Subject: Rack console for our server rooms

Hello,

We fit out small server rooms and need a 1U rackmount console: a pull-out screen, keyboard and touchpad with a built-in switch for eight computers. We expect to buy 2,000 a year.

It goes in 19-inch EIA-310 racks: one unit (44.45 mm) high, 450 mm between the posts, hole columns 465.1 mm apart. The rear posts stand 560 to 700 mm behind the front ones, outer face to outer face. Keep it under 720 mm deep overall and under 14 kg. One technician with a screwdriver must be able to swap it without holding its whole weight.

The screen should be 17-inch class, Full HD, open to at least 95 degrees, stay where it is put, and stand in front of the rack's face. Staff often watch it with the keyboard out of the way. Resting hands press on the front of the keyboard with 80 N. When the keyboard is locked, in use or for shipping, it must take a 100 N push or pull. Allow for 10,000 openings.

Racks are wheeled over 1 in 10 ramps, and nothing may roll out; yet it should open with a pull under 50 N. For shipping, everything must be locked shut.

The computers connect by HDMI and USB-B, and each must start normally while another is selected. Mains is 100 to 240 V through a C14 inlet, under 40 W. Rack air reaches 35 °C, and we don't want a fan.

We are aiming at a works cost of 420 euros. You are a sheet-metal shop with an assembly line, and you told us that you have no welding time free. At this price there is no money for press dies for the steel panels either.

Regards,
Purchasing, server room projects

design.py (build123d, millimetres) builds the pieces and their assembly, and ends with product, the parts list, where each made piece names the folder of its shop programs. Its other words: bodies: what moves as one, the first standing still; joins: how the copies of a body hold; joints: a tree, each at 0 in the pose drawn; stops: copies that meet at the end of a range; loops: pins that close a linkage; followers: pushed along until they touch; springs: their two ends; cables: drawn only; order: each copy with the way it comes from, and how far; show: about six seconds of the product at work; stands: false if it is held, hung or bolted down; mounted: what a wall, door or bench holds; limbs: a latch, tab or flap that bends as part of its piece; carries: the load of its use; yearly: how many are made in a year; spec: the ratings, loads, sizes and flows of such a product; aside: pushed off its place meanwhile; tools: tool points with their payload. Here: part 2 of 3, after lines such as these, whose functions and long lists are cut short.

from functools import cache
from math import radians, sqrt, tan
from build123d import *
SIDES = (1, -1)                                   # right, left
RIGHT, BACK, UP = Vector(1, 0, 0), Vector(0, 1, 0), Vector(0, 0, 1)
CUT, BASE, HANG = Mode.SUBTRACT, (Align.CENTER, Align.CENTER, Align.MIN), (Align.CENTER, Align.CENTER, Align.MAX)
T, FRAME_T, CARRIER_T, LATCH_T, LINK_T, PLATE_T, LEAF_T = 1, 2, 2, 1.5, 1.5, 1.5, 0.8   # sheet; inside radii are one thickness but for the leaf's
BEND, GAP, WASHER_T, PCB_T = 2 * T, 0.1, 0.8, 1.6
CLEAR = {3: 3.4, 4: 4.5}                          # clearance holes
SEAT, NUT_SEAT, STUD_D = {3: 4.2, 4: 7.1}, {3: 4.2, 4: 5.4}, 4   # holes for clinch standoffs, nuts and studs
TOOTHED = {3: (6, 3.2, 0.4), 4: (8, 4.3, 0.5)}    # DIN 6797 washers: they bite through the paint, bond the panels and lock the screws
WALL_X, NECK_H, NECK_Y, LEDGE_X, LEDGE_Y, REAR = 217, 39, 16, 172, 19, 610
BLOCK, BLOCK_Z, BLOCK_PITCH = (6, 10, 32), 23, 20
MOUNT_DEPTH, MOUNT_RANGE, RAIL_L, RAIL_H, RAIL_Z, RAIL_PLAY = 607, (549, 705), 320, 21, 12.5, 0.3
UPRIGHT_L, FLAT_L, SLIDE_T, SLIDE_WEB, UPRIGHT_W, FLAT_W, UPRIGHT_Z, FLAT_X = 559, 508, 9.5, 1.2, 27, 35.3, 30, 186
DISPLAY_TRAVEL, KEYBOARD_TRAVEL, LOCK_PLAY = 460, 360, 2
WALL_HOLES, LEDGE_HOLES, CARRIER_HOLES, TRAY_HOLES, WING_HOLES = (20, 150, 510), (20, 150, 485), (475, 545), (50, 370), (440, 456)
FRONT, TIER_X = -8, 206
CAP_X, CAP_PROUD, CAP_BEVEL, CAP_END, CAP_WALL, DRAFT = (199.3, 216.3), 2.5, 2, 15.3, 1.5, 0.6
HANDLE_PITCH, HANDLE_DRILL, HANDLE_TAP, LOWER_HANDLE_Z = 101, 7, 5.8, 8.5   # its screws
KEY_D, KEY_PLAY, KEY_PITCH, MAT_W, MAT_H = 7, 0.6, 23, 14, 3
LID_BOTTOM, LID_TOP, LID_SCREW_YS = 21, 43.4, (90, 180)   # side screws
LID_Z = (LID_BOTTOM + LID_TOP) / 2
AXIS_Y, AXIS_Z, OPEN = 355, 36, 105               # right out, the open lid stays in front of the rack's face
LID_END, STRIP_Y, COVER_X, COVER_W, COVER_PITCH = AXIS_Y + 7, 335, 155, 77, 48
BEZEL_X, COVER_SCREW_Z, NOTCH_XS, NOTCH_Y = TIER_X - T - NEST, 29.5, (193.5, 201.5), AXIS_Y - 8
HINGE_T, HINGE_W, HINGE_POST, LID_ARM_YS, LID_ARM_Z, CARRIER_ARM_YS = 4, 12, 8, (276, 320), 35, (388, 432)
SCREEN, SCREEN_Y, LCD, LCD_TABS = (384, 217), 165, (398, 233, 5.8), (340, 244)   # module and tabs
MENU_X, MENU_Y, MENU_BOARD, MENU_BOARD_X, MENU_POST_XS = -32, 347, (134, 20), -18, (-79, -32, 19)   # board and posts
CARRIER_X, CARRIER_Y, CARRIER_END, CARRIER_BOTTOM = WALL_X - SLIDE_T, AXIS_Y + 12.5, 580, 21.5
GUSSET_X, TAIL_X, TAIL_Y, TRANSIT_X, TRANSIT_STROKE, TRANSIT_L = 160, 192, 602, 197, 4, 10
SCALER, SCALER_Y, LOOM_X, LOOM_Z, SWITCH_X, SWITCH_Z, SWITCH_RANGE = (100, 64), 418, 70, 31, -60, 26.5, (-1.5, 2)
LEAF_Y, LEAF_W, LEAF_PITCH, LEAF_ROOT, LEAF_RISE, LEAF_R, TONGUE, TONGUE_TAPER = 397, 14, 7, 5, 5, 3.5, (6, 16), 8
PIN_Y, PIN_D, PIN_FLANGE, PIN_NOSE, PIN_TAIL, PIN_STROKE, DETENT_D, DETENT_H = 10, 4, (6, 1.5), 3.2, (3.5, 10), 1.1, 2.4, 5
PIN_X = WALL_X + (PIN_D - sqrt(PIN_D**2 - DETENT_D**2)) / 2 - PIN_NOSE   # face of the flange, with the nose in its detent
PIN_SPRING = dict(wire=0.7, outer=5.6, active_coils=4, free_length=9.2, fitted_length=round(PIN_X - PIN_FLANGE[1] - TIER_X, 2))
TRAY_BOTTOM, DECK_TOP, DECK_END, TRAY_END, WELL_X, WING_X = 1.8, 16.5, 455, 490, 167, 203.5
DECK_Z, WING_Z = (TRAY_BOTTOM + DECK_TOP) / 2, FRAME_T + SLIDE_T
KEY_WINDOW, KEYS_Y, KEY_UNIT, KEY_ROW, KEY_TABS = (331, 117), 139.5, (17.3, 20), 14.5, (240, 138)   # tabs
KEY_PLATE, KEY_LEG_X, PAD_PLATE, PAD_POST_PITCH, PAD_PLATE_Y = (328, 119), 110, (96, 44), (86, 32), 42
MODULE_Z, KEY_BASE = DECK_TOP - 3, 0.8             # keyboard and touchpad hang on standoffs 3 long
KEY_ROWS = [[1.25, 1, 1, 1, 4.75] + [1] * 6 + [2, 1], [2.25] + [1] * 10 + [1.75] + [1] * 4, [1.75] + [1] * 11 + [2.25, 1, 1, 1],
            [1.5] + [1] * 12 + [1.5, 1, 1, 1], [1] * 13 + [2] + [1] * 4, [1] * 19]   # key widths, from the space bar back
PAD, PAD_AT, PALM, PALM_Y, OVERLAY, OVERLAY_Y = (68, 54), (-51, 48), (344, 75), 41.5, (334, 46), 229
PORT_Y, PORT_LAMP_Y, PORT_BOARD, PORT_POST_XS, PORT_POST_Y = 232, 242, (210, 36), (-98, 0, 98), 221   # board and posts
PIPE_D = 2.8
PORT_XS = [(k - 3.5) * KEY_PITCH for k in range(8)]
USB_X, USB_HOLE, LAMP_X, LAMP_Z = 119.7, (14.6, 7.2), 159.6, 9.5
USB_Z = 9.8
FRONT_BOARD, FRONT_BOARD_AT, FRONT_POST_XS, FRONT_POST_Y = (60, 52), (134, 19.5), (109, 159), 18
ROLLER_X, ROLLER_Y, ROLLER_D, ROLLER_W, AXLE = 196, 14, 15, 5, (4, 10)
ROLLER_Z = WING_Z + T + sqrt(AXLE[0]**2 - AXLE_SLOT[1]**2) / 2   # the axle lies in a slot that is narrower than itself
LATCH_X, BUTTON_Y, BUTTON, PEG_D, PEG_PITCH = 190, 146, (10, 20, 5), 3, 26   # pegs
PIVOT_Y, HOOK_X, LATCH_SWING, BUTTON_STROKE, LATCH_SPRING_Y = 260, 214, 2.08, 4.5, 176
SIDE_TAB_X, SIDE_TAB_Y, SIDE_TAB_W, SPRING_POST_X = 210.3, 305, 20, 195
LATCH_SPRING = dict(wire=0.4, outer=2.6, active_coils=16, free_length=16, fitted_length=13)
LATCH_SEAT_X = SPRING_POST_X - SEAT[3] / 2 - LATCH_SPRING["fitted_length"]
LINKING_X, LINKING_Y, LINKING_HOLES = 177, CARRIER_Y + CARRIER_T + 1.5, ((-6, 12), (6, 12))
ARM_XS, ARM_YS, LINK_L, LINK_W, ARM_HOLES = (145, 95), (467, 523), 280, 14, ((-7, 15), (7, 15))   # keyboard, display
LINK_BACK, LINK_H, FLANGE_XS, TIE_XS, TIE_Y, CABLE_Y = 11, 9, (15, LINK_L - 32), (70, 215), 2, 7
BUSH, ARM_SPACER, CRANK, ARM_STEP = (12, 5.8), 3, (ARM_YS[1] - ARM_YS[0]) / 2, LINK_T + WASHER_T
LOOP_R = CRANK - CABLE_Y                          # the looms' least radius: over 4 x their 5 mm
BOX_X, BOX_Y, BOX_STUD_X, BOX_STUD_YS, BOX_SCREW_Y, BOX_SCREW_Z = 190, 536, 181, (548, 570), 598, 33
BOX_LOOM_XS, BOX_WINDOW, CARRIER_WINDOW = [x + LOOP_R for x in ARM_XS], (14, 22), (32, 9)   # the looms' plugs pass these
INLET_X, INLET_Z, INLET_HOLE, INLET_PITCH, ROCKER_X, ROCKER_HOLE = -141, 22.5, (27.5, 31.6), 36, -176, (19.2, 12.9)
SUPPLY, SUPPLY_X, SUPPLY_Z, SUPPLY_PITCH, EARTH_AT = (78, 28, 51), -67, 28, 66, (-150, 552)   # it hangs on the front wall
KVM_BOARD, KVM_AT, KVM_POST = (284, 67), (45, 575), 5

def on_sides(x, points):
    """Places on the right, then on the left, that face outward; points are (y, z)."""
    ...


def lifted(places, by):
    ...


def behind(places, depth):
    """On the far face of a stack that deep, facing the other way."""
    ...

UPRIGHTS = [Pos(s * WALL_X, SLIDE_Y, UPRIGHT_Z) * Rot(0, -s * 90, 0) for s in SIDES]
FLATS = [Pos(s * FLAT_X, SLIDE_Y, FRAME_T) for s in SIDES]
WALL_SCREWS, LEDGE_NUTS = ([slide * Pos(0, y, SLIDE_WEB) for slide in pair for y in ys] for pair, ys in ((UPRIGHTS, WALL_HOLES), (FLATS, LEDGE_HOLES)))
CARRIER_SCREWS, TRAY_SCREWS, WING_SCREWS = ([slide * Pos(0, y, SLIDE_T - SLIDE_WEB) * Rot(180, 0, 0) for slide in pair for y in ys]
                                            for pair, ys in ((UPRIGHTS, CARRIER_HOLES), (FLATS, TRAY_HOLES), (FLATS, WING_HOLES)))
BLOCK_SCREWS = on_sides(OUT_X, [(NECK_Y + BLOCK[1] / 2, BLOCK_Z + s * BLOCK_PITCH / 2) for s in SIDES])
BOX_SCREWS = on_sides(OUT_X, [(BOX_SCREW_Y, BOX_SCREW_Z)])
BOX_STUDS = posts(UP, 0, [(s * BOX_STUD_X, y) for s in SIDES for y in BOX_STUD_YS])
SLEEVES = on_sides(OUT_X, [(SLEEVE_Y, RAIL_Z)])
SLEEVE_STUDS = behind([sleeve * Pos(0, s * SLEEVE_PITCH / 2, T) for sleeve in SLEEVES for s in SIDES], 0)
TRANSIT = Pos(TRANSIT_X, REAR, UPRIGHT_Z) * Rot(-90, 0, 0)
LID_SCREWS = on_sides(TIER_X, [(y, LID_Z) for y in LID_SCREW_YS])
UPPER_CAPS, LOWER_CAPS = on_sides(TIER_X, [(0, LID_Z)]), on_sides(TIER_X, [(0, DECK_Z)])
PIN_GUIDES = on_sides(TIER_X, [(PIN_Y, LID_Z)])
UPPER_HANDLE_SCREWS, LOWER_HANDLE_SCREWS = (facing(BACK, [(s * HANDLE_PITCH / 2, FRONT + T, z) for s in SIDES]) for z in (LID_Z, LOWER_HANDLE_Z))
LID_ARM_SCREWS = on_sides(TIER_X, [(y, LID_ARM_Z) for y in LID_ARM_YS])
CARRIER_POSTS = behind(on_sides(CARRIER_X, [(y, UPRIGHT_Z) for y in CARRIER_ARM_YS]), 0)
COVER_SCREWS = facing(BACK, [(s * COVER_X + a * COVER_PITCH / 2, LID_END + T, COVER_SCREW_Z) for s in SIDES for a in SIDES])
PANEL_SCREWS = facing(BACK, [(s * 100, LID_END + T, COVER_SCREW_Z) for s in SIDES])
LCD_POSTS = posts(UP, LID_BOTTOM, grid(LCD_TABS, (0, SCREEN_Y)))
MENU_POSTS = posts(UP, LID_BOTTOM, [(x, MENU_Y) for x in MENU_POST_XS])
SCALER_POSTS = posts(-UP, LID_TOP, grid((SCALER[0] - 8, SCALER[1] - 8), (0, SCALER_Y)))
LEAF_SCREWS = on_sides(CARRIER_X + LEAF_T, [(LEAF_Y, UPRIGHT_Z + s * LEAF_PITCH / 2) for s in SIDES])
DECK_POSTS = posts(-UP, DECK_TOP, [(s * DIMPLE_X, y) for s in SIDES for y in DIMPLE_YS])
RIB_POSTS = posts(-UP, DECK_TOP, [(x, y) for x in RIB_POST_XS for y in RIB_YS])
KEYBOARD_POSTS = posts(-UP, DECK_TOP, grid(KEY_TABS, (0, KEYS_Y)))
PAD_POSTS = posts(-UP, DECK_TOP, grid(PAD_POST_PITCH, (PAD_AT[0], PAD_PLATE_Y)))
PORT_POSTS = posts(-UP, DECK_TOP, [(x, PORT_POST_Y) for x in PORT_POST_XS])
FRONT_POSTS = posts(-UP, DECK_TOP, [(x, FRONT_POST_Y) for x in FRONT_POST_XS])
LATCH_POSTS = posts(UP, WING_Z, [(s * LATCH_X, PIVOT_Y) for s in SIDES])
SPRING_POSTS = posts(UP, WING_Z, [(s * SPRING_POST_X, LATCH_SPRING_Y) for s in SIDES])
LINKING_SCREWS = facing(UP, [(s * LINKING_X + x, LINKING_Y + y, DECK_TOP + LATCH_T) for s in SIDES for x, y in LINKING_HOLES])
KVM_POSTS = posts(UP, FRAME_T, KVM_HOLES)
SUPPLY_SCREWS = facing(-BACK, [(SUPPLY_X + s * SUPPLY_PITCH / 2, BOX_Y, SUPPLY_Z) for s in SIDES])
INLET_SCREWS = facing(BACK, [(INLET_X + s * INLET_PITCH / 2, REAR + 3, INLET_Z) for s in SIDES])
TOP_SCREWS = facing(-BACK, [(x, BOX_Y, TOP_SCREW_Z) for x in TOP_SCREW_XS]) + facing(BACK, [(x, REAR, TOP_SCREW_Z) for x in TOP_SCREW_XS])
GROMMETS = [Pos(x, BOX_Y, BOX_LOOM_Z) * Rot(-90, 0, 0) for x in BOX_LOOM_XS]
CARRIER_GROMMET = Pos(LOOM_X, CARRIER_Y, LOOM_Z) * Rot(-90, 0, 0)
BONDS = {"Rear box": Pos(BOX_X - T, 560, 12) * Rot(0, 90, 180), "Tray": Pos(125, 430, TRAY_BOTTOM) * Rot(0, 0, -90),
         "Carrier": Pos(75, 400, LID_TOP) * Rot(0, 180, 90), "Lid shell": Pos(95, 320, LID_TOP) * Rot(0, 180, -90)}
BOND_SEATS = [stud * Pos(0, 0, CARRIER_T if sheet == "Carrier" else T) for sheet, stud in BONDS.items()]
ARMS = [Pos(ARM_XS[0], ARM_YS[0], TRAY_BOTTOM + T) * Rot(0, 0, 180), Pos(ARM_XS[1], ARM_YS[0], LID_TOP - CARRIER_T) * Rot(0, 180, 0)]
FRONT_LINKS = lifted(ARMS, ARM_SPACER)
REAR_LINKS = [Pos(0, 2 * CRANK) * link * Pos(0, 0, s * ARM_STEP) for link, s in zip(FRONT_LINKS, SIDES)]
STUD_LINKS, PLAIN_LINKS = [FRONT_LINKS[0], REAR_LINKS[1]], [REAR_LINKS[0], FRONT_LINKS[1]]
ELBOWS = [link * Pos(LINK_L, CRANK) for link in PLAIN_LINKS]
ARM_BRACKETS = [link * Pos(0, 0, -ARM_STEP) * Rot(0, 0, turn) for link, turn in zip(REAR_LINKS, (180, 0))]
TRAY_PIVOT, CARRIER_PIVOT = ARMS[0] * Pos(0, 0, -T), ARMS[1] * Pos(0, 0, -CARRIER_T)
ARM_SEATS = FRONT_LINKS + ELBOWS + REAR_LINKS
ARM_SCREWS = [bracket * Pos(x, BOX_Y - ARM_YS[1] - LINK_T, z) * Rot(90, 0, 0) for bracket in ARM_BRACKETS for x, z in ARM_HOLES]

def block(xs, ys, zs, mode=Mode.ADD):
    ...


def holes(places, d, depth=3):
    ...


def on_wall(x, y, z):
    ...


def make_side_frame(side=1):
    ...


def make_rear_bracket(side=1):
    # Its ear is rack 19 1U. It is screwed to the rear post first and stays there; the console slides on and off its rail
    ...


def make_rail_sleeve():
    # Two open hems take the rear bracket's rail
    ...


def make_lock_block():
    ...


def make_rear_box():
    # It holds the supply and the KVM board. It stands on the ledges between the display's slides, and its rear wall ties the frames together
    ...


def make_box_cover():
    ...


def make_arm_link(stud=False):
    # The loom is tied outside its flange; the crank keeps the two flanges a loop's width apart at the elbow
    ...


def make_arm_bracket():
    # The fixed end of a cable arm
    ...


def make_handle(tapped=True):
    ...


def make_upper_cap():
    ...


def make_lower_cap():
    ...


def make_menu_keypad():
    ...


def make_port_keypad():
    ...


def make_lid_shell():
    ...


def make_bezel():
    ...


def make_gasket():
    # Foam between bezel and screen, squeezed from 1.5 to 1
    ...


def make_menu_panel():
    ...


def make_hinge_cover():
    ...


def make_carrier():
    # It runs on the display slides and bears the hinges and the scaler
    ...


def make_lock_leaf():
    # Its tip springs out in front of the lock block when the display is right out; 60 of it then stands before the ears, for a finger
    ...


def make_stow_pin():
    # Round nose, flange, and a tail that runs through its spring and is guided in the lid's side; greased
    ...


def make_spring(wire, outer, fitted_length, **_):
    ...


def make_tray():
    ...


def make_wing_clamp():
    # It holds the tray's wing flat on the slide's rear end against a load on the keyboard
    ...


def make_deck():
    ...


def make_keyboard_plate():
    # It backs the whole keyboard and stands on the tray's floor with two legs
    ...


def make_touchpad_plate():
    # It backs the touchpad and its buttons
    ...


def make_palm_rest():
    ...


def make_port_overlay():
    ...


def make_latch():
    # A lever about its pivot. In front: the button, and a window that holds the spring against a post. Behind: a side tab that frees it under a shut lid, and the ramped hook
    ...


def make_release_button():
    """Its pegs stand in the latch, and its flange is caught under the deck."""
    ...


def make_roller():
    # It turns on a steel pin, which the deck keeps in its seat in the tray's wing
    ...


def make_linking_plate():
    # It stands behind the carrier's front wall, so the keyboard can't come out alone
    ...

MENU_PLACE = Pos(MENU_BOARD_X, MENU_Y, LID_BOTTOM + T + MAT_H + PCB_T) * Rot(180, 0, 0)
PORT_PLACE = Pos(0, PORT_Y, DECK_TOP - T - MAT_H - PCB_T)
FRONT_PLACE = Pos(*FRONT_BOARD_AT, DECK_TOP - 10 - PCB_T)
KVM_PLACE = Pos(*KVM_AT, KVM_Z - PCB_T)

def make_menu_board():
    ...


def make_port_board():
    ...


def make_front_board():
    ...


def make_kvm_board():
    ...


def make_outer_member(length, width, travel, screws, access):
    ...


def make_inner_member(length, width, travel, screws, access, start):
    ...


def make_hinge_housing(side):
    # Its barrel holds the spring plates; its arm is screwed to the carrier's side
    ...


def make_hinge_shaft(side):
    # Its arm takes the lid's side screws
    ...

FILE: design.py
def make_lcd():
    with BuildPart() as lcd:
        Box(*LCD, align=BASE)
        with Locations((0, 0, 1)), GridLocations(*LCD_TABS, 2, 2):
            Box(12, 12, 1, align=BASE)
            Hole(CLEAR[3] / 2, 1)
    return lcd.part

def make_scaler():
    with BuildPart() as scaler:
        Box(*SCALER, PCB_T, align=HANG)
        with GridLocations(SCALER[0] - 8, SCALER[1] - 8, 2, 2):
            Hole(1.6)
        block((-10, 10), (-10, 10), (-PCB_T, -5))                         # scaler chip
        block((-25, 25), (-SCALER[1] / 2, 8 - SCALER[1] / 2), (-PCB_T, -8))   # headers for the lid
        block((SCALER[0] / 2 - 8, SCALER[0] / 2), (-20, 22), (-PCB_T, -10))   # and for the arm
    return scaler.part


def make_keyboard():
    (unit, row), left, front = KEY_UNIT, -9.5 * KEY_UNIT[0], 1.25 - KEY_WINDOW[1] / 2
    keys = [(sum(widths[:k]) + w / 2, n * row, w, row if n < 5 else KEY_ROW) for n, widths in enumerate(KEY_ROWS) for k, w in enumerate(widths)]
    keys += [(18.5, n * row, 1, 2 * row) for n in (0, 2)]                 # enter and plus
    with BuildPart() as keyboard:
        Box(KEY_WINDOW[0] + 5, KEY_WINDOW[1] + 4, KEY_BASE, align=HANG)
        with GridLocations(*KEY_TABS, 2, 2):
            Box(12, 18, KEY_BASE, align=HANG)
            Hole(CLEAR[3] / 2)
        Box(KEY_WINDOW[0] - 1, KEY_WINDOW[1] - 1, 2, align=BASE)
        with BuildSketch(Plane.XY.offset(2)):
            for x, y, w, deep in keys:
                with Locations((left + x * unit, front + y + deep / 2)):
                    Rectangle(w * unit - 1.2, deep - 1.2)
        extrude(amount=2.5, taper=20)
    return keyboard.part


def make_touchpad():
    x, y = PAD[0] / 2 - 0.4, PAD[1] / 2 - 0.4
    with BuildPart() as pad:
        Box(PAD[0] + 8, PAD[1] + 6, 2, align=HANG)
        block((-x, x), (14 - y, y), (0, 1.7))
        for s in SIDES:                                                   # its two buttons
            block((s * 0.4, s * x), (-y, 13 - y), (0, 2.2))
    return pad.part


def make_usb_socket():
    """USB type A: takes a plug of 12 x 4.5. Its mouth faces +z."""
    with BuildPart() as socket:
        with BuildSketch():
            RectangleRounded(13.8, 6.6, 1.4)
        extrude(amount=-0.6)
        Box(13.1, 5.7, 14, align=HANG)
        block((-6.5, 6.5), (DECK_TOP - 10 - USB_Z, -2.8), (-14, -2))      # foot on the board
        Box(12.5, 5.1, 9, align=HANG, mode=CUT)
        block((-5.5, 5.5), (0.1, 1.9), (-9, -0.6))                        # tongue
    return socket.part


def make_lamp():
    with BuildPart() as lamp:
        Cylinder(1.5, 2.4, align=BASE)
        fillet(lamp.edges().group_by(Axis.Z)[-1], 1.4)
        block((-2.3, 2.3), (DECK_TOP - 10 - LAMP_Z, 2.3), (-6, 0))
    return lamp.part


def make_lid_switch():
    with BuildPart() as switch:
        Cylinder(4, 1, align=HANG)
        Cylinder(3, 7, align=BASE)
        Cylinder(2.5, 20, align=BASE)
        holes([Pos()], 2.6, 6)
    return switch.part


def make_plunger():
    with BuildPart() as plunger:
        Cylinder(1.25, 9, align=BASE)
        fillet(plunger.edges().group_by(Axis.Z)[0], 1)
    return plunger.part


def make_supply():
    with BuildPart() as supply:
        Box(*SUPPLY, align=BASE)
        holes([(s * SUPPLY_PITCH / 2, 0) for s in SIDES], 3, 5)
    return supply.part

def make_inlet():
    """IEC 60320 C14 over a fuse drawer; its mouth faces +z."""
    with BuildPart() as inlet:
        with BuildSketch():
            RectangleRounded(INLET_PITCH + 8, INLET_HOLE[1] + 2, 4)
        extrude(amount=3)
        Box(INLET_HOLE[0] - 0.4, INLET_HOLE[1] - 0.4, 20, align=HANG)
        with BuildSketch(Plane.XY.offset(3)) as recess:
            with Locations((0, 5)):
                Rectangle(24.25, 16.3)
            chamfer(recess.vertices().group_by(Axis.Y)[-1], 4)
        extrude(amount=-18, mode=CUT)
        for x, y, length in ((-7, 3, 12), (7, 3, 12), (0, 7, 15)):        # the earth pin makes first
            block((x - 1, x + 1), (y - 2, y + 2), (-15, length - 15))
        block((-11, 11), (-14, -6), (3, 3.6))
        holes([(s * INLET_PITCH / 2, 0) for s in SIDES], CLEAR[3])
    return inlet.part


def make_rocker():
    with BuildPart() as rocker:
        Box(21, 15, 2, align=BASE)
        Box(16.6, 10, 5, align=BASE)
        Box(19, 12.7, 11, align=HANG)
        Box(7.8, 4.8, 17.1, align=HANG)
    return rocker.part


def make_cable_tie():
    inner = TIE_Y + 0.5
    with BuildPart() as tie:
        with BuildSketch(Plane.YZ):
            with Locations(((LINK_BACK + inner) / 2, LINK_H / 2)):
                RectangleRounded(LINK_BACK - inner + 2, LINK_H + 2, 1.5)
                Rectangle(LINK_BACK - inner, LINK_H, mode=CUT)
        extrude(amount=1.25, both=True)
    return tie.part


def make_grommet(window, t):
    """Slit, so that it goes round a finished loom."""
    with BuildPart() as grommet:
        Box(*window, t, align=BASE)
        with BuildSketch(Plane.XY.offset(-1.5), Plane.XY.offset(t)):
            RectangleRounded(window[0] + 3, window[1] + 3, 1.5)
        extrude(amount=1.5)
        with BuildSketch():
            RectangleRounded(window[0] - 3, window[1] - 3, 2)
        extrude(amount=t + 2, both=True, mode=CUT)
    return grommet.part


def make_bush():
    with BuildPart() as bush:
        Cylinder(BUSH[0] / 2, WASHER_T, align=BASE)
        Cylinder(BUSH[1] / 2, LINK_T - GAP, align=HANG)
        Hole(STUD_D / 2 + 0.05)
    return bush.part


def make_light_pipe():
    with BuildPart() as pipe:
        Cylinder(PIPE_D / 2 + 0.4, 0.6, align=BASE)
        fillet(pipe.edges().group_by(Axis.Z)[-1], 0.5)
        Cylinder((PIPE_D + 0.12) / 2, T + MAT_H - 0.2, align=HANG)        # over its crush ribs
    return pipe.part


def make_axle():
    with BuildPart() as axle:
        Cylinder(AXLE[0] / 2, AXLE[1], align=BASE)
    return axle.part


def make_transit_screw():
    """ISO 7045: its cross recess takes a screwdriver."""
    with BuildPart() as screw:
        Cylinder(1.5, TRANSIT_L, align=HANG)
        Cylinder(2.8, 2.4, align=BASE)
        fillet(screw.edges().group_by(Axis.Z)[-1], 1)
        with Locations((0, 0, 2.4)):
            Box(3, 0.8, 3.2, mode=CUT)
            Box(0.8, 3, 3.2, mode=CUT)
    return screw.part


@cache
def make_screw(d, length):
    """ISO 7380."""
    with BuildPart() as screw:
        with BuildSketch(Plane.XZ):
            with BuildLine():
                Polyline((0.4 * d, 0.55 * d), (0, 0.55 * d), (0, -length), (d / 2, -length), (d / 2, 0), (0.95 * d, 0), (0.95 * d, 0.08 * d))
                RadiusArc((0.4 * d, 0.55 * d), (0.95 * d, 0.08 * d), d)
            make_face()
        revolve(axis=Axis.Z)
        with BuildSketch(Plane.XY.offset(0.55 * d)):
            RegularPolygon((d + 1) / 4, 6, major_radius=False)
        extrude(amount=-0.35 * d, mode=CUT)
    return screw.part


@cache
def make_ring(outer, bore, height):
    """Standoffs and washers."""
    with BuildPart() as ring:
        Cylinder(outer / 2, height, align=BASE)
        Hole(bore / 2)
    return ring.part


def make_nut(flats, d, height):
    with BuildPart() as nut:
        with BuildSketch():
            RegularPolygon(flats / 2, 6, major_radius=False)
        extrude(amount=height)
        Hole(d / 2)
    return nut.part


def make_lock_nut():
    with BuildPart() as nut:
        add(make_nut(7, 4, 3.2))
        Cylinder(3.3, 5, align=BASE)
        Hole(2)
    return nut.part


def make_clinch_nut(d):
    outer, height = {3: (6.3, 1.5), 4: (7.9, 2)}[d]
    with BuildPart() as nut:
        Cylinder(outer / 2, height, align=BASE)
        Cylinder(NUT_SEAT[d] / 2, 0.9, align=HANG)
        Hole(d / 2)
    return nut.part


def make_stud(length):
    with BuildPart() as stud:
        Cylinder(STUD_D / 2, length, align=BASE)
    return stud.part


def make_earth_lug():
    with BuildPart() as lug:
        Cylinder(4, WASHER_T, align=BASE)
        block((-2, 2), (0, 14), (0, WASHER_T))
        block((-2, 2), (8, 14), (0, 3.5))
        Hole(2.15)
    return lug.part


def screws(places, d, length):
    return [place * make_screw(d, length) for place in places]


def standoffs(places, d, length):
    return [place * make_ring(SEAT[d], d, length) for place in places]


def washers(places):
    return [place * make_ring(9, 4.3, WASHER_T) for place in places]


def placed(places, piece):
    return [place * piece for place in places]


LATCHES = [Pos(LATCH_X, PIVOT_Y, WING_Z + T), Pos(-LATCH_X, PIVOT_Y, WING_Z + T + LATCH_T) * Rot(0, 180, 0)]
LATCH_SPRING_Z = WING_Z + T + LATCH_SPRING["outer"] / 2
EARTH = Pos(*EARTH_AT, FRAME_T + T)
LUGS = [EARTH * Pos(0, 0, TOOTHED[4][2] + 4 * k) * Rot(0, 0, -90 * k) for k in range(2)]   # the inlet's earth wire has a nut of its own
BOND_LUGS = lifted(BOND_SEATS, TOOTHED[4][2])
DECK_SEATS = lifted(DECK_POSTS, 12 + T) + lifted(RIB_POSTS, 10 + T)

if __name__ == "__main__":
    assembly = Compound(children=[
        Pos() * make_side_frame(1),  # Right frame-1
        Pos() * make_side_frame(-1),  # Left frame-1
        Pos(0, FRAME_T + MOUNT_DEPTH, 0) * make_rear_bracket(1),  # Right rear bracket-1
        Pos(0, FRAME_T + MOUNT_DEPTH, 0) * make_rear_bracket(-1),  # Left rear bracket-1
        *placed(SLEEVES, make_rail_sleeve()),  # Rail sleeve
        *placed(SLEEVE_STUDS, make_stud(8)),  # Sleeve stud
        *placed(lifted(SLEEVE_STUDS, T + FRAME_T), make_nut(7, 4, 3.2)),  # Sleeve nut
        *placed([Pos(s * (WALL_X - BLOCK[0] / 2), NECK_Y + BLOCK[1] / 2, BLOCK_Z) for s in SIDES], make_lock_block()),  # Lock block
        *screws(BLOCK_SCREWS, 4, 6),  # Block screw
        *placed(UPRIGHTS, make_outer_member(UPRIGHT_L, UPRIGHT_W, DISPLAY_TRAVEL, WALL_HOLES, CARRIER_HOLES)),  # Display slide outer
        *placed(UPRIGHTS, make_inner_member(UPRIGHT_L, UPRIGHT_W, DISPLAY_TRAVEL, CARRIER_HOLES, WALL_HOLES, DISPLAY_TRAVEL + 1)),  # Display slide inner
        *placed(FLATS, make_outer_member(FLAT_L, FLAT_W, KEYBOARD_TRAVEL, LEDGE_HOLES, TRAY_HOLES + WING_HOLES)),  # Keyboard slide outer
        *placed(FLATS, make_inner_member(FLAT_L, FLAT_W, KEYBOARD_TRAVEL, TRAY_HOLES + WING_HOLES, LEDGE_HOLES, 2)),  # Keyboard slide inner
        *placed(behind(WALL_SCREWS, SLIDE_WEB + FRAME_T), make_clinch_nut(4)),  # Wall nut
        *screws(WALL_SCREWS, 4, 5),  # Wall screw
        *placed(lifted(LEDGE_NUTS, -SLIDE_WEB - FRAME_T), make_stud(6)),  # Ledge stud
        *placed(LEDGE_NUTS, make_nut(7, 4, 3.2)),  # Ledge nut
        Pos() * make_rear_box(),  # Rear box-1
        Pos() * make_box_cover(),  # Box cover-1
        *placed(behind(BOX_SCREWS, FRAME_T + T), make_clinch_nut(4)),  # Box nut
        *placed(BOX_SCREWS, make_ring(*TOOTHED[4])),  # Box washer
        *screws(lifted(BOX_SCREWS, TOOTHED[4][2]), 4, 6),  # Box screw
        *placed(BOX_STUDS, make_stud(6)),  # Box stud
        *placed(lifted(BOX_STUDS, FRAME_T + T), make_ring(*TOOTHED[4])),  # Floor washer
        *placed(lifted(BOX_STUDS, FRAME_T + T + TOOTHED[4][2]), make_nut(7, 4, 2)),  # Floor nut
        TRANSIT * Pos(0, 0, TRANSIT_STROKE) * make_transit_screw(),  # Transit screw-1
        *placed(TOP_SCREWS, make_ring(*TOOTHED[3])),  # Top washer
        *screws(lifted(TOP_SCREWS, TOOTHED[3][2]), 3, 4),  # Top screw
        KVM_PLACE * make_kvm_board(),  # KVM board-1
        *standoffs(KVM_POSTS, 3, KVM_POST),  # KVM standoff
        *screws(lifted(KVM_POSTS, KVM_POST + PCB_T), 3, 6),  # KVM screw
        on_wall(SUPPLY_X, BOX_Y + T, SUPPLY_Z) * make_supply(),  # Power supply-1
        *screws(SUPPLY_SCREWS, 3, 5),  # Supply screw
        on_wall(INLET_X, REAR, INLET_Z) * Rot(0, 0, 180) * make_inlet(),  # Mains inlet-1
        *screws(INLET_SCREWS, 3, 6),  # Inlet screw
        on_wall(ROCKER_X, REAR, INLET_Z) * make_rocker(),  # Mains switch-1
        Pos(*EARTH_AT, FRAME_T) * make_stud(12),  # Earth stud-1
        EARTH * make_ring(*TOOTHED[4]),  # Earth washer-1
        *placed(LUGS, make_earth_lug()),  # Earth lug
        *placed(lifted(LUGS, WASHER_T), make_nut(7, 4, 3.2)),  # Earth nut
        *placed(BONDS.values(), make_stud(8)),  # Bond stud
        *placed(BOND_SEATS, make_ring(*TOOTHED[4])),  # Bond washer
        *placed(BOND_LUGS, make_earth_lug()),  # Bond lug
        *placed(lifted(BOND_LUGS, WASHER_T), make_nut(7, 4, 3.2)),  # Bond nut
        *placed(GROMMETS, make_grommet(BOX_WINDOW, T)),  # Grommet
        CARRIER_GROMMET * make_grommet(CARRIER_WINDOW, CARRIER_T),  # Carrier grommet-1
        *placed(PLAIN_LINKS, make_arm_link()),  # Arm link
        *placed(STUD_LINKS, make_arm_link(stud=True)),  # Stud link
        *placed([link * Pos(x, 0, 0) * Rot(0, 0, 180 * (link in STUD_LINKS)) for link in PLAIN_LINKS + STUD_LINKS for x in TIE_XS], make_cable_tie()),  # Cable tie
        *placed(ARM_BRACKETS, make_arm_bracket()),  # Arm bracket
        *screws(ARM_SCREWS, 3, 4),  # Bracket screw
        TRAY_PIVOT * make_stud(12),  # Tray pivot-1
        CARRIER_PIVOT * make_stud(15),  # Carrier pivot-1
        *placed(lifted(ELBOWS + REAR_LINKS, -ARM_STEP), make_stud(12)),  # Link pivot
        *placed(ARMS, make_ring(BUSH[0], 4.3, ARM_SPACER)),  # Arm spacer
        *placed(lifted(ELBOWS + REAR_LINKS, -WASHER_T), make_ring(BUSH[0], 4.3, WASHER_T)),  # Arm washer
        *placed(lifted(ARM_SEATS, LINK_T), make_bush()),  # Arm bush
        *placed(lifted(ARM_SEATS, ARM_STEP), make_lock_nut()),  # Pivot nut
        Pos() * make_tray(),  # Tray-1
        Pos() * make_deck(),  # Deck-1
        *placed(behind(TRAY_SCREWS, SLIDE_WEB + T), make_clinch_nut(4)),  # Tray nut
        *screws(TRAY_SCREWS, 4, 4),  # Tray screw
        *placed([slide * Pos(0, sum(WING_HOLES) / 2, SLIDE_T + T) for slide in FLATS], make_wing_clamp()),  # Wing clamp
        *screws(WING_SCREWS, 4, 6),  # Wing screw
        *standoffs(DECK_POSTS, 3, 12),  # Deck standoff
        *standoffs(RIB_POSTS, 3, 10),  # Rib standoff
        *placed(DECK_SEATS, make_ring(*TOOTHED[3])),  # Deck washer
        *screws(lifted(DECK_SEATS, TOOTHED[3][2]), 3, 6),  # Deck screw
        Pos(0, KEYS_Y, MODULE_Z) * make_keyboard(),  # Keyboard-1
        Pos(0, KEYS_Y, 0) * make_keyboard_plate(),  # Keyboard plate-1
        *standoffs(KEYBOARD_POSTS, 3, 3),  # Keyboard standoff
        *screws(lifted(KEYBOARD_POSTS, 3 + KEY_BASE + PLATE_T), 3, 5),  # Keyboard screw
        Pos(*PAD_AT, DECK_TOP - T) * make_touchpad(),  # Touchpad-1
        Pos(PAD_AT[0], PAD_PLATE_Y, MODULE_Z - PLATE_T) * make_touchpad_plate(),  # Touchpad plate-1
        *standoffs(PAD_POSTS, 3, 3),  # Touchpad standoff
        *screws(lifted(PAD_POSTS, 3 + PLATE_T), 3, 4),  # Touchpad screw
        Pos(0, PALM_Y, DECK_TOP) * make_palm_rest(),  # Palm rest-1
        Pos(0, OVERLAY_Y, DECK_TOP) * make_port_overlay(),  # Port overlay-1
        Pos(0, PORT_Y, DECK_TOP - T - MAT_H) * make_port_keypad(),  # Port keypad-1
        *placed([Pos(x, PORT_LAMP_Y, DECK_TOP + T) for x in PORT_XS], make_light_pipe()),  # Light pipe
        PORT_PLACE * make_port_board(),  # Port board-1
        *standoffs(PORT_POSTS, 3, T + MAT_H),  # Port standoff
        *screws(lifted(PORT_POSTS, T + MAT_H + PCB_T), 3, 5),  # Port screw
        FRONT_PLACE * make_front_board(),  # Front board-1
        Pos(USB_X, FRONT - 0.2, USB_Z) * Rot(90, 0, 0) * make_usb_socket(),  # USB socket-1
        Pos(LAMP_X, FRONT + 1.6, LAMP_Z) * Rot(90, 0, 0) * make_lamp(),  # Power lamp-1
        *standoffs(FRONT_POSTS, 3, 10),  # Front standoff
        *screws(lifted(FRONT_POSTS, 10 + PCB_T), 3, 6),  # Front screw
        *placed(LATCHES, make_latch()),  # Latch
        *standoffs(LATCH_POSTS, 3, 4),  # Latch pivot
        *standoffs(SPRING_POSTS, 3, 4),  # Spring post
        *washers(lifted(LATCH_POSTS, T + LATCH_T)),  # Latch washer
        *placed(on_sides(LATCH_SEAT_X, [(LATCH_SPRING_Y, LATCH_SPRING_Z)]), make_spring(**LATCH_SPRING)),  # Latch spring
        *placed([Pos(s * LATCH_X, BUTTON_Y, WING_Z + T + LATCH_T) for s in SIDES], make_release_button()),  # Release button
        *placed(on_sides(ROLLER_X, [(ROLLER_Y, ROLLER_Z)]), make_roller()),  # Roller
        *placed(on_sides(ROLLER_X - AXLE[1] / 2, [(ROLLER_Y, ROLLER_Z)]), make_axle()),  # Roller axle
        *placed([Pos(s * LINKING_X, LINKING_Y, DECK_TOP) for s in SIDES], make_linking_plate()),  # Linking plate
        *screws(LINKING_SCREWS, 3, 5),  # Linking screw
        *placed([Pos(0, FRONT, z) for z in (LID_Z, LOWER_HANDLE_Z)], make_handle()),  # Handle
        *screws(UPPER_HANDLE_SCREWS + LOWER_HANDLE_SCREWS, 3, 6),  # Handle screw

        *placed(UPPER_CAPS, make_upper_cap()),  # Upper cap
        *placed(LOWER_CAPS, make_lower_cap()),  # Lower cap

        *screws(lifted(UPPER_CAPS + LOWER_CAPS, CAP_WALL), 3, 5),  # Cap screw
        *placed(on_sides(PIN_X, [(PIN_Y, LID_Z)]), make_stow_pin()),  # Stow pin
        *placed(PIN_GUIDES, make_spring(**PIN_SPRING)),  # Pin spring
        Pos() * make_lid_shell(),  # Lid shell-1
        Pos() * make_bezel(),  # Bezel-1
        *placed(LID_SCREWS, make_ring(*TOOTHED[3])),  # Lid washer
        *screws(lifted(LID_SCREWS, TOOTHED[3][2]), 3, 4),  # Lid screw
        Pos(0, SCREEN_Y, LID_BOTTOM + T) * make_gasket(),  # Screen gasket-1
        Pos(0, SCREEN_Y, LID_BOTTOM + 2) * make_lcd(),  # LCD-1
        *standoffs(LCD_POSTS, 3, 3),  # LCD standoff
        *screws(lifted(LCD_POSTS, 4), 3, 4),  # LCD screw
        Pos() * make_menu_panel(),  # Menu panel-1
        *placed([Pos(s * COVER_X, 0, 0) for s in SIDES], make_hinge_cover()),  # Hinge cover
        *screws(COVER_SCREWS + PANEL_SCREWS, 3, 4),  # Strip screw
        MENU_PLACE * make_menu_board(),  # Menu board-1
        Pos(0, MENU_Y, LID_BOTTOM + T + MAT_H) * Rot(180, 0, 0) * make_menu_keypad(),  # Menu keypad-1
        *standoffs(MENU_POSTS, 3, T + MAT_H),  # Menu standoff
        *screws(lifted(MENU_POSTS, T + MAT_H + PCB_T), 3, 5),  # Menu screw
        Pos() * make_hinge_housing(1),  # Right hinge housing-1
        Pos() * make_hinge_shaft(1),  # Right hinge shaft-1
        Pos() * make_hinge_housing(-1),  # Left hinge housing-1
        Pos() * make_hinge_shaft(-1),  # Left hinge shaft-1
        *screws(LID_ARM_SCREWS, 4, 6),  # Lid arm screw
        *standoffs(CARRIER_POSTS, 4, HINGE_POST),  # Hinge standoff
        *screws(lifted(CARRIER_POSTS, HINGE_POST + HINGE_T), 4, 10),  # Hinge screw
        Pos() * make_carrier(),  # Carrier-1
        *placed(behind(CARRIER_SCREWS, SLIDE_WEB + CARRIER_T), make_clinch_nut(4)),  # Carrier nut
        *screws(CARRIER_SCREWS, 4, 5),  # Carrier screw
        Pos(0, SCALER_Y, LID_TOP - 5) * make_scaler(),  # Scaler-1
        *standoffs(SCALER_POSTS, 3, 5),  # Scaler standoff
        *screws(lifted(SCALER_POSTS, 5 + PCB_T), 3, 6),  # Scaler screw
        on_wall(SWITCH_X, CARRIER_Y, SWITCH_Z) * make_lid_switch(),  # Lid switch-1
        on_wall(SWITCH_X, LID_END + T, SWITCH_Z) * make_plunger(),  # Switch plunger-1
        on_wall(SWITCH_X, CARRIER_Y + CARRIER_T, SWITCH_Z) * make_nut(10, 6, 3),  # Switch nut-1
        *placed(on_sides(CARRIER_X, [(LEAF_Y, UPRIGHT_Z)]), make_lock_leaf()),  # Lock leaf
        *placed(behind(LEAF_SCREWS, LEAF_T + CARRIER_T), make_clinch_nut(3)),  # Leaf nut
        *screws(LEAF_SCREWS, 3, 5),  # Leaf screw
    ])


def of(name, *numbers):
    return [f"{name}-{n}" for n in numbers]


def upto(name, count, first=1):
    return of(name, *range(first, count + 1))


def put(copies, way, travel=20):
    return {"put": [copies] if isinstance(copies, str) else copies, "from": way, "travel": travel}


def both(name, each=1, first=1, way=RIGHT):
    """Two steps: the first copies from way, then as many from the other side."""
    return [put(upto(name, first + each - 1, first), way), put(upto(name, first + 2 * each - 1, first + each), -way)]


def group(name, first, *steps):
    return {"group": name, "steps": [{"put": [first]}, *steps]}


def pivot(n):
    return [f"Arm bush-{n}", f"Pivot nut-{n}"]


def arm_steps(n, way):
    """Arm n is built aside, with its bracket, and goes on its tier's stud."""
    link, bracket = f"Stud link-{n}", f"Arm bracket-{n}"
    steps = [step for k, stud in ((n, link), (n + 2, bracket)) for step in (
        put(f"Arm washer-{k}", -way), group(stud.lower(), stud, put(PRESSED[stud], -way)), put("@" + stud.lower(), -way, 30), *[put(copy, way) for copy in pivot(k + 2)])]
    return [group(f"arm {n}", f"Arm link-{n}", *steps, {"put": TIES[f"Arm link-{n}"] + TIES[link], "in_place": "tied"}),
            put(f"Arm spacer-{n}", way), put(f"@arm {n}", way, 30), *[put(copy, way) for copy in pivot(n)]]


def bond(n):
    return [f"Bond {part}-{n}" for part in ("washer", "lug", "nut")]


def side_group(n, name, out):
    two, three = lambda part: upto(part, 2 * n, 2 * n - 1), lambda part: upto(part, 3 * n, 3 * n - 2)
    return group(name.lower(), f"{name}-1", put(three("Wall nut"), out), put(three("Ledge stud") + two("Box stud"), -UP),
                 group(f"sleeve {n}", f"Rail sleeve-{n}", put(two("Sleeve stud"), out)), put(f"@sleeve {n}", out), put(two("Sleeve nut"), -out),
                 put([f"Keyboard slide outer-{n}", f"Keyboard slide inner-{n}"], UP, 50), put(three("Ledge nut"), UP),
                 put([f"Display slide outer-{n}", f"Display slide inner-{n}"], -out, 50), put(three("Wall screw"), -out))


def cable(d, colour, *through):
    return {"d": d, "finish": f"{colour} rubber", "through": [list(point) for point in through]}


def loom(k, y, z):
    """Arm k's cables, y and z from its links' pivots: a quarter turn off the tier, along the front link, in a loop round the elbow, and back along the rear link."""
    tier, x, up = TIERS[k], ARM_XS[k], ARMS[k].z_axis.direction.Z
    front, rear = ((link.position.Y + s * y, link.position.Z + up * z) for link, s in zip((FRONT_LINKS[k], REAR_LINKS[k]), SIDES))
    xs = [x - at for at in (*TIE_XS, FLANGE_XS[1])]
    return [(tier, (x + LOOP_R - 1.5 * (k == 0), front[0] - LOOP_R, front[1]), BACK), (tier, (x, *front), -RIGHT), *[(f"{tier} front link", (at, *front), -RIGHT) for at in xs],
            (f"{tier} front link", (x - LINK_L - 10, ARM_YS[0] + CRANK, (front[1] + rear[1]) / 2), BACK), *[(f"{tier} rear link", (at, *rear), RIGHT) for at in xs[::-1]],
            ("frame", (x, rear[0], rear[1] + up * 7 * k), RIGHT)]


def lug(body, n):
    return body, (BOND_LUGS[n - 1] * Pos(0, 14, 2)).position, BOND_LUGS[n - 1].y_axis.direction


def against(body, point, way):
    return body, point, -way


def joint(name, kind, on, moves, at, axis, **more):
    return {"name": name, "type": kind, "on": on, "moves": moves, "at": at, "axis": axis, **more}


def made(name, material, finish):
    return {name: {"folder": name.lower().replace(" ", "_"), "material": material, "finish": finish}}


def bought(what, finish, material, grams, **more):
    return {"bought": what, "finish": finish, "material": material, "grams": grams, **more}


BLACK, STEEL, TIERS, HANDS = "#1d2226 paint", "steel DC01", ("keyboard", "display"), (("right", 1, 1), ("left", -1, 2))
MADE = {
    ("mild steel S235", BLACK): ["Right frame", "Left frame", "Right rear bracket", "Left rear bracket"],
    (STEEL, BLACK): ["Rear box", "Box cover", "Tray", "Deck", "Lid shell", "Bezel", "Menu panel", "Hinge cover", "Carrier", "Linking plate", "Arm link", "Stud link", "Arm bracket",
                     "Rail sleeve"],
    ("aluminium 5052-H32", "aluminium"): ["Keyboard plate", "Touchpad plate"],
    (STEEL, "zinc steel"): ["Latch"], ("mild steel S235", "blackened steel"): ["Lock block", "Wing clamp"],
    ("stainless spring steel 301", "stainless steel"): ["Lock leaf"], ("free-cutting steel 11SMnPb30", "nickel"): ["Stow pin"],
    ("spring steel", "steel"): ["Pin spring", "Latch spring"], ("zinc", BLACK): ["Handle"],
    ("ABS", "#1d2226 plastic"): ["Upper cap", "Lower cap"], ("ABS", "#3a3e43 plastic"): ["Release button"], ("acetal (POM)", "black plastic"): ["Roller"],
    ("PC", "#3a3e43 plastic"): ["Palm rest", "Port overlay"], ("silicone", "black rubber"): ["Menu keypad", "Port keypad"], ("foam", "black foam"): ["Screen gasket"],
    ("FR4", "green"): ["KVM board", "Front board", "Port board", "Menu board"]}
STANDARD = {
    "ISO7380 M3x4": ["Touchpad screw", "Top screw", "Bracket screw", "Lid screw", "LCD screw", "Strip screw"],
    "ISO7380 M3x5": ["Keyboard screw", "Supply screw", "Port screw", "Linking screw", "Cap screw", "Menu screw", "Leaf screw"],
    "ISO7380 M3x6": ["KVM screw", "Inlet screw", "Deck screw", "Front screw", "Handle screw", "Scaler screw"],
    "ISO7380 M4x4": ["Tray screw"], "ISO7380 M4x5": ["Wall screw", "Carrier screw"], "ISO7380 M4x6": ["Block screw", "Box screw", "Wing screw", "Lid arm screw"],
    "ISO7380 M4x10": ["Hinge screw"], "NYLON M4": ["Latch washer"], f"ISO2338 {AXLE[0]}x{AXLE[1]}": ["Roller axle"],
    "STANDOFF M3x3": ["Keyboard standoff", "Touchpad standoff", "LCD standoff"], "STANDOFF M3x4": ["Latch pivot", "Spring post", "Port standoff", "Menu standoff"],
    "STANDOFF M3x5": ["KVM standoff", "Scaler standoff"], "STANDOFF M3x10": ["Front standoff", "Rib standoff"], "STANDOFF M3x12": ["Deck standoff"], "STANDOFF M4x8": ["Hinge standoff"],
    "CLINCH M3": ["Leaf nut"], "CLINCH M4": ["Wall nut", "Box nut", "Tray nut", "Carrier nut"],
    "STUD M4x6": ["Ledge stud", "Box stud"], "STUD M4x8": ["Sleeve stud", "Bond stud"], "STUD M4x12": ["Earth stud", "Tray pivot", "Link pivot"], "STUD M4x15": ["Carrier pivot"],
    "ISO4032 M4": ["Earth nut", "Bond nut", "Ledge nut", "Sleeve nut"], "ISO4035 M4": ["Floor nut"], "ISO10511 M4": ["Pivot nut"], "ISO4035 M6x0.75": ["Switch nut"],
    "SWITCH rocker": ["Mains switch"]}
UPRIGHT, FLAT = f"ball slide 27 x 9.5 x {UPRIGHT_L}, short inner member", f"ball slide 35.3 x 9.5 x {FLAT_L}"
TORQUE_HINGE, DOOR_SWITCH = f"torque hinge 3.5 Nm with flat arms, stops at 0 and {OPEN} degrees", "momentary plunger switch M6, 12 V 0.1 A, travel 3.5, trips at 1"
PRESSED = {**{f"{hand.title()} frame-1": upto("Wall nut", 3 * n, 3 * n - 2) + upto("Ledge stud", 3 * n, 3 * n - 2) + upto("Box stud", 2 * n, 2 * n - 1) for hand, s, n in HANDS},
           "Rear box-1": upto("KVM standoff", 8) + ["Earth stud-1", "Bond stud-1"] + upto("Box nut", 2), "Bezel-1": upto("LCD standoff", 4), "Menu panel-1": upto("Menu standoff", 3),
           "Tray-1": upto("Latch pivot", 2) + upto("Spring post", 2) + ["Tray pivot-1", "Bond stud-2"] + upto("Tray nut", 4), "Lid shell-1": ["Bond stud-4"],
           "Deck-1": upto("Deck standoff", 4) + upto("Rib standoff", 6) + upto("Keyboard standoff", 4) + upto("Touchpad standoff", 4) + upto("Port standoff", 3) + upto("Front standoff", 2),
           "Carrier-1": upto("Scaler standoff", 4) + ["Carrier pivot-1", "Bond stud-3"] + upto("Hinge standoff", 4) + upto("Carrier nut", 4) + upto("Leaf nut", 4),
           **{f"Rail sleeve-{n}": upto("Sleeve stud", 2 * n, 2 * n - 1) for n in (1, 2)},
           **{sheet: [f"Link pivot-{n}"] for n, sheet in enumerate(upto("Stud link", 2) + upto("Arm bracket", 2), 1)}}   # all self-clinching: the sheet flows into their groove, which is left out
TIES = {link: of("Cable tie", 2 * n - 1, 2 * n) for n, link in enumerate(upto("Arm link", 2) + upto("Stud link", 2), 1)}
SUPPLY_IN, SUPPLY_BACK = SUPPLY_X - SUPPLY[0] / 2, BOX_Y + T + SUPPLY[2]   # all five terminals are on the inlet's end
TABS_Y, ROCKER_TABS_Y = REAR - 20, REAR - 17      # both take insulated push-on receptacles
FRONT_PLUG_Y, FRONT_PLUG_Z, SCALER_Z = FRONT_BOARD_AT[1] + FRONT_BOARD[1] / 2, DECK_TOP - 9, LID_TOP - 11

product = {
    "name": "1U dual-rail LCD KVM console", "yearly": 2000,   # a local switch only, without remote access over IP
    "pieces": {
        **{k: v for (material, finish), names in MADE.items() for name in names for k, v in made(name, material, finish).items()},
        **{name: {"bought": what} for what, names in STANDARD.items() for name in names},
        "Display slide outer": bought(UPRIGHT, "zinc steel", "steel", 187), "Display slide inner": bought(UPRIGHT, "zinc steel", "steel", 45),
        "Keyboard slide outer": bought(FLAT, "zinc steel", "steel", 210), "Keyboard slide inner": bought(FLAT, "zinc steel", "steel", 190),
        **{f"{hand.title()} hinge housing": bought(f"{hand}-hand {TORQUE_HINGE}", "blackened steel", "steel", 44) for hand, s, n in HANDS},
        **{f"{hand.title()} hinge shaft": bought(f"{hand}-hand {TORQUE_HINGE}", "blackened steel", "steel", 42, threads=[
            {"male": False, "d": 4, "pitch": 0.7, "from": [s * (BEZEL_X - T), y, LID_ARM_Z], "to": [s * (BEZEL_X - T - HINGE_T), y, LID_ARM_Z]} for y in LID_ARM_YS]) for hand, s, n in HANDS},
        "Lid switch": bought(DOOR_SWITCH, "nickel", "brass", 4, threads=[{"male": True, "d": 6, "pitch": 0.75, "from": [0, 0, 0], "to": [0, 0, 7]}]),
        "Switch plunger": bought(DOOR_SWITCH, "black plastic", "PA6", 0.1),
        "Transit screw": bought(f"cross-recessed pan head screw ISO 7045 M3x{TRANSIT_L}", "blackened steel", "steel", 0.94,
                                threads=[{"male": True, "d": 3, "pitch": 0.5, "from": [0, 0, 0], "to": [0, 0, -TRANSIT_L]}]),
        "LCD": bought("LCD module 17.3 inch, 1920 x 1080, LED backlight, 12 V 10 W", "#27344a plastic", "glass", 570),
        "Scaler": bought("LCD controller module, HDMI to LVDS, 12 V 3 W", "green", "FR4", 45),
        "Keyboard": bought("USB scissor keyboard module, 5 V 0.3 W", "#2e3236 plastic", "ABS", 210),
        "Touchpad": bought("USB touchpad module with two buttons, 5 V 0.1 W", "#2e3236 plastic", "ABS", 20),
        "USB socket": bought("USB type A receptacle, right-angle", "nickel", "brass", 2),
        "Power lamp": bought("right-angle indicator LED, 3 mm, green", "#4b525c plastic", "PC", 0.3),
        "Power supply": bought("enclosed power supply 100-240 V to 12 V 25 W, covered terminals", "aluminium", "aluminium", 170,
                               threads=[{"male": False, "d": 3, "pitch": 0.5, "from": [s * SUPPLY_PITCH / 2, 0, 0], "to": [s * SUPPLY_PITCH / 2, 0, 5]} for s in SIDES]),
        "Mains inlet": bought("IEC C14 inlet 250 V 10 A with fuse T1.6 A", "black plastic", "PA6 V0", 18),
        **{name: bought(f"toothed washer DIN 6797 M{d}", "zinc steel", "steel", grams) for d, grams, uses in (
            (4, 0.14, ("Earth", "Bond", "Box", "Floor")), (3, 0.06, ("Top", "Deck", "Lid"))) for name in (f"{use} washer" for use in uses)},
        **{name: bought("ring terminal M4", "tin", "copper", 1) for name in ("Earth lug", "Bond lug")},
        "Arm bush": bought("nylon shoulder washer M4, flange 12", "white plastic", "PA6", 0.1),
        "Arm washer": bought("nylon washer 4.3 x 12 x 0.8", "white plastic", "PA6", 0.1), "Arm spacer": bought("nylon spacer 4.3 x 12 x 3", "white plastic", "PA6", 0.3),
        "Light pipe": bought(f"press-in light pipe {PIPE_D} x 3.8, with crush ribs", "clear", "PC", 0.04),
        "Cable tie": bought("cable tie 2.5 x 100", "black plastic", "PA6", 0.2),
        **{name: bought(f"slit grommet for a {w} x {h} window in {t} mm sheet", "black rubber", "rubber", 1)
           for name, (w, h), t in (("Grommet", BOX_WINDOW, T), ("Carrier grommet", CARRIER_WINDOW, CARRIER_T))}},
    "bodies": {
        "frame": ["Right frame-1"],
        "display": ["Carrier-1", "Scaler-1", "Lid switch-1", "Switch nut-1", "Carrier grommet-1", "Arm spacer-2", *pivot(2), *bond(3), *PRESSED["Carrier-1"],
                    *upto("Display slide inner", 2), *upto("Carrier screw", 4), *upto("Scaler screw", 4), *upto("Lock leaf", 2), *upto("Leaf screw", 4),
                    "Right hinge housing-1", "Left hinge housing-1", *upto("Hinge screw", 4)],
        "lid": ["Lid shell-1", "Bezel-1", "LCD-1", "Screen gasket-1", "Menu panel-1", "Menu board-1", "Menu keypad-1", "Handle-1",
                *PRESSED["Bezel-1"], *PRESSED["Menu panel-1"], *upto("Handle screw", 2), *upto("Upper cap", 2), *upto("Cap screw", 2),
                *upto("Pin spring", 2), *upto("Lid screw", 4), *upto("LCD screw", 4), *upto("Hinge cover", 2), *upto("Strip screw", 6), *upto("Menu screw", 3),
                "Right hinge shaft-1", "Left hinge shaft-1", *upto("Lid arm screw", 4), *upto("Lid washer", 4), "Bond stud-4", *bond(4)],
        "keyboard": ["Tray-1", "Deck-1", "Keyboard-1", "Touchpad-1", "Palm rest-1", "Port overlay-1", "Port board-1", "Front board-1", "USB socket-1", "Power lamp-1",
                     "Handle-2", "Arm spacer-1", *pivot(1), *bond(2), *PRESSED["Tray-1"], *PRESSED["Deck-1"], "Port keypad-1", *of("Handle screw", 3, 4), *upto("Lower cap", 2),
                     *of("Cap screw", 3, 4), *upto("Keyboard slide inner", 2), *upto("Tray screw", 4), *upto("Deck screw", 10), *upto("Keyboard screw", 4),
                     "Keyboard plate-1", "Touchpad plate-1", *upto("Touchpad screw", 4), *upto("Deck washer", 10), *upto("Wing clamp", 2), *upto("Wing screw", 4),
                     *upto("Port screw", 3), *upto("Front screw", 2), *upto("Latch washer", 2), *upto("Latch spring", 2), *upto("Linking plate", 2),
                     *upto("Linking screw", 4), *upto("Light pipe", 8), *upto("Roller axle", 2)],
        "plunger": ["Switch plunger-1"], "transit screw": ["Transit screw-1"],
        **{f"{body} link": [f"Arm link-{n}", *TIES[f"Arm link-{n}"]] for n, body in ((1, "keyboard rear"), (2, "display front"))},
        **{f"{body} link": [f"Stud link-{n}", *TIES[f"Stud link-{n}"], f"Link pivot-{n}", f"Arm washer-{n}", *pivot(n + 2)] for n, body in ((1, "keyboard front"), (2, "display rear"))},
        **{f"{hand} {body}": copies for hand, s, n in HANDS for body, copies in (
            ("latch", [f"Latch-{n}", f"Release button-{n}"]), ("pin", [f"Stow pin-{n}"]), ("roller", [f"Roller-{n}"]), ("bracket", [f"{hand.title()} rear bracket-1"]))}},
    # "press" is self-clinching but for the light pipes, "tie" a ratchet cable tie, and "glue" adhesive tape
    "joins": [*[[copy, sheet, "press"] for sheet, copies in PRESSED.items() for copy in copies], *[[tie, link, "tie"] for link, ties in TIES.items() for tie in ties],
              ["Touchpad-1", "Deck-1", "glue"], ["Palm rest-1", "Deck-1", "glue"], ["Port overlay-1", "Deck-1", "glue"], ["Screen gasket-1", "Bezel-1", "glue"],
              ["USB socket-1", "Front board-1", "solder"], ["Power lamp-1", "Front board-1", "solder"],
              ["Mains switch-1", "Rear box-1", "snap"], *[[pipe, "Deck-1", "press"] for pipe in upto("Light pipe", 8)]],

    "joints": [
        # The stow pins hold the display at home; right out, the two lock leaves hold it
        joint("display", "slide", "frame", "display", UPRIGHTS[0].position, -BACK, range=[0, DISPLAY_TRAVEL], holds_by=["Stow pin-1", "Right frame-1"]),
        joint("lid", "hinge", "display", "lid", (0, AXIS_Y, AXIS_Z), -RIGHT, range=[0, OPEN], holds_by=["Right hinge shaft-1", "Right hinge housing-1"]),
        # The latches hold the keyboard right out, the linking plates at home; pulled alone, it draws the display along
        joint("keyboard", "slide", "frame", "keyboard", FLATS[0].position, -BACK, range=[0, KEYBOARD_TRAVEL], after={"display": DISPLAY_TRAVEL},
              holds_by=["Latch-1", "Lock block-1"]),
        joint("lid switch", "slide", "display", "plunger", (SWITCH_X, CARRIER_Y, SWITCH_Z), -BACK, range=SWITCH_RANGE),
        # Done up from the rear aisle, the transit screw locks the carrier, and so both tiers, for carrying and swapping. It then runs in the rear wall's thread too, so it clamps only that wall
        joint("transit screw", "screw", "frame", "transit screw", TRANSIT.position, BACK, pitch=0.5, range=[-360 * TRANSIT_STROKE / 0.5, 360 * ((TRANSIT_L - TRANSIT_STROKE) / 0.5 + 1)], comes_out=True),
        # The arms swing only as far as their tiers draw them; their lock nuts are set to take up the play
        *[j for k, tier in enumerate(TIERS) for j in (
            joint(f"{tier} arm", "hinge", "frame", f"{tier} rear link", ARM_BRACKETS[k].position, UP),
            joint(f"{tier} elbow", "hinge", f"{tier} rear link", f"{tier} front link", ELBOWS[k].position, UP))],
        # A pin's range ends with its nose flush with the cap, though a fingernail could push it deeper
        *[j for hand, s, n in HANDS for j in (
            joint(f"{hand} latch", "hinge", "keyboard", f"{hand} latch", LATCHES[n - 1].position, UP * s, range=[0, LATCH_SWING]),
            joint(f"{hand} pin", "slide", "lid", f"{hand} pin", (s * PIN_X, PIN_Y, LID_Z), RIGHT * s, range=[-PIN_STROKE, CAP_X[1] - CAP_WALL - PIN_X]),
            joint(f"{hand} roller", "hinge", "keyboard", f"{hand} roller", (s * ROLLER_X, ROLLER_Y, ROLLER_Z), RIGHT),
            joint(f"{hand} bracket", "slide", "frame", f"{hand} bracket", SLEEVES[n - 1].position, BACK, comes_out=True,
                  range=[MOUNT_RANGE[0] - MOUNT_DEPTH, MOUNT_RANGE[0] + RAIL_L - MOUNT_DEPTH]))]],
    "stops": [{"joint": name, "at": at, "between": [f"{unit} inner-1", f"{unit} outer-1"]}
              for name, unit, travel in (("display", "Display slide", DISPLAY_TRAVEL), ("keyboard", "Keyboard slide", KEYBOARD_TRAVEL)) for at in (0, travel)]
             + [{"joint": "lid", "at": at, "between": ["Right hinge shaft-1", "Right hinge housing-1"]} for at in (0, OPEN)],
    "loops": [{"between": [f"{tier} front link", tier], "at": ARMS[k].position, "axis": UP} for k, tier in enumerate(TIERS)],
    "limbs": [{"name": f"{hand} leaf", "of": f"Lock leaf-{n}", "box": [[-LEAF_W, LEAF_ROOT, -1], [LEAF_W, 90, 10]], "at": (s * CARRIER_X, LEAF_Y + LEAF_ROOT, UPRIGHT_Z), "axis": UP * s, "range": [0, 3.8]}
              for hand, s, n in HANDS],
    "followers": [{"joint": "lid switch", "between": ["Switch plunger-1", "Menu panel-1"], "toward": 1},
                  *[f for hand, s, n in HANDS for f in ({"joint": f"{hand} latch", "between": [f"Latch-{n}", f"Lock block-{n}"], "toward": -1},
                                                        {"joint": f"{hand} leaf", "between": [f"{hand} leaf", f"Lock block-{n}"], "toward": -1},
                                                        {"joint": f"{hand} pin", "between": [f"Stow pin-{n}", f"{hand.title()} frame-1"], "toward": 1})]],
    "springs": [spring for hand, s, n in HANDS for spring in (
        {"copy": f"Pin spring-{n}", "from": ["lid", (s * TIER_X, PIN_Y, LID_Z)], "to": [f"{hand} pin", (s * (PIN_X - PIN_FLANGE[1]), PIN_Y, LID_Z)]},
        {"copy": f"Latch spring-{n}", "from": ["keyboard", (s * (SPRING_POST_X - SEAT[3] / 2), LATCH_SPRING_Y, LATCH_SPRING_Z)], "to": [f"{hand} latch", (s * LATCH_SEAT_X, LATCH_SPRING_Y, LATCH_SPRING_Z)]})],
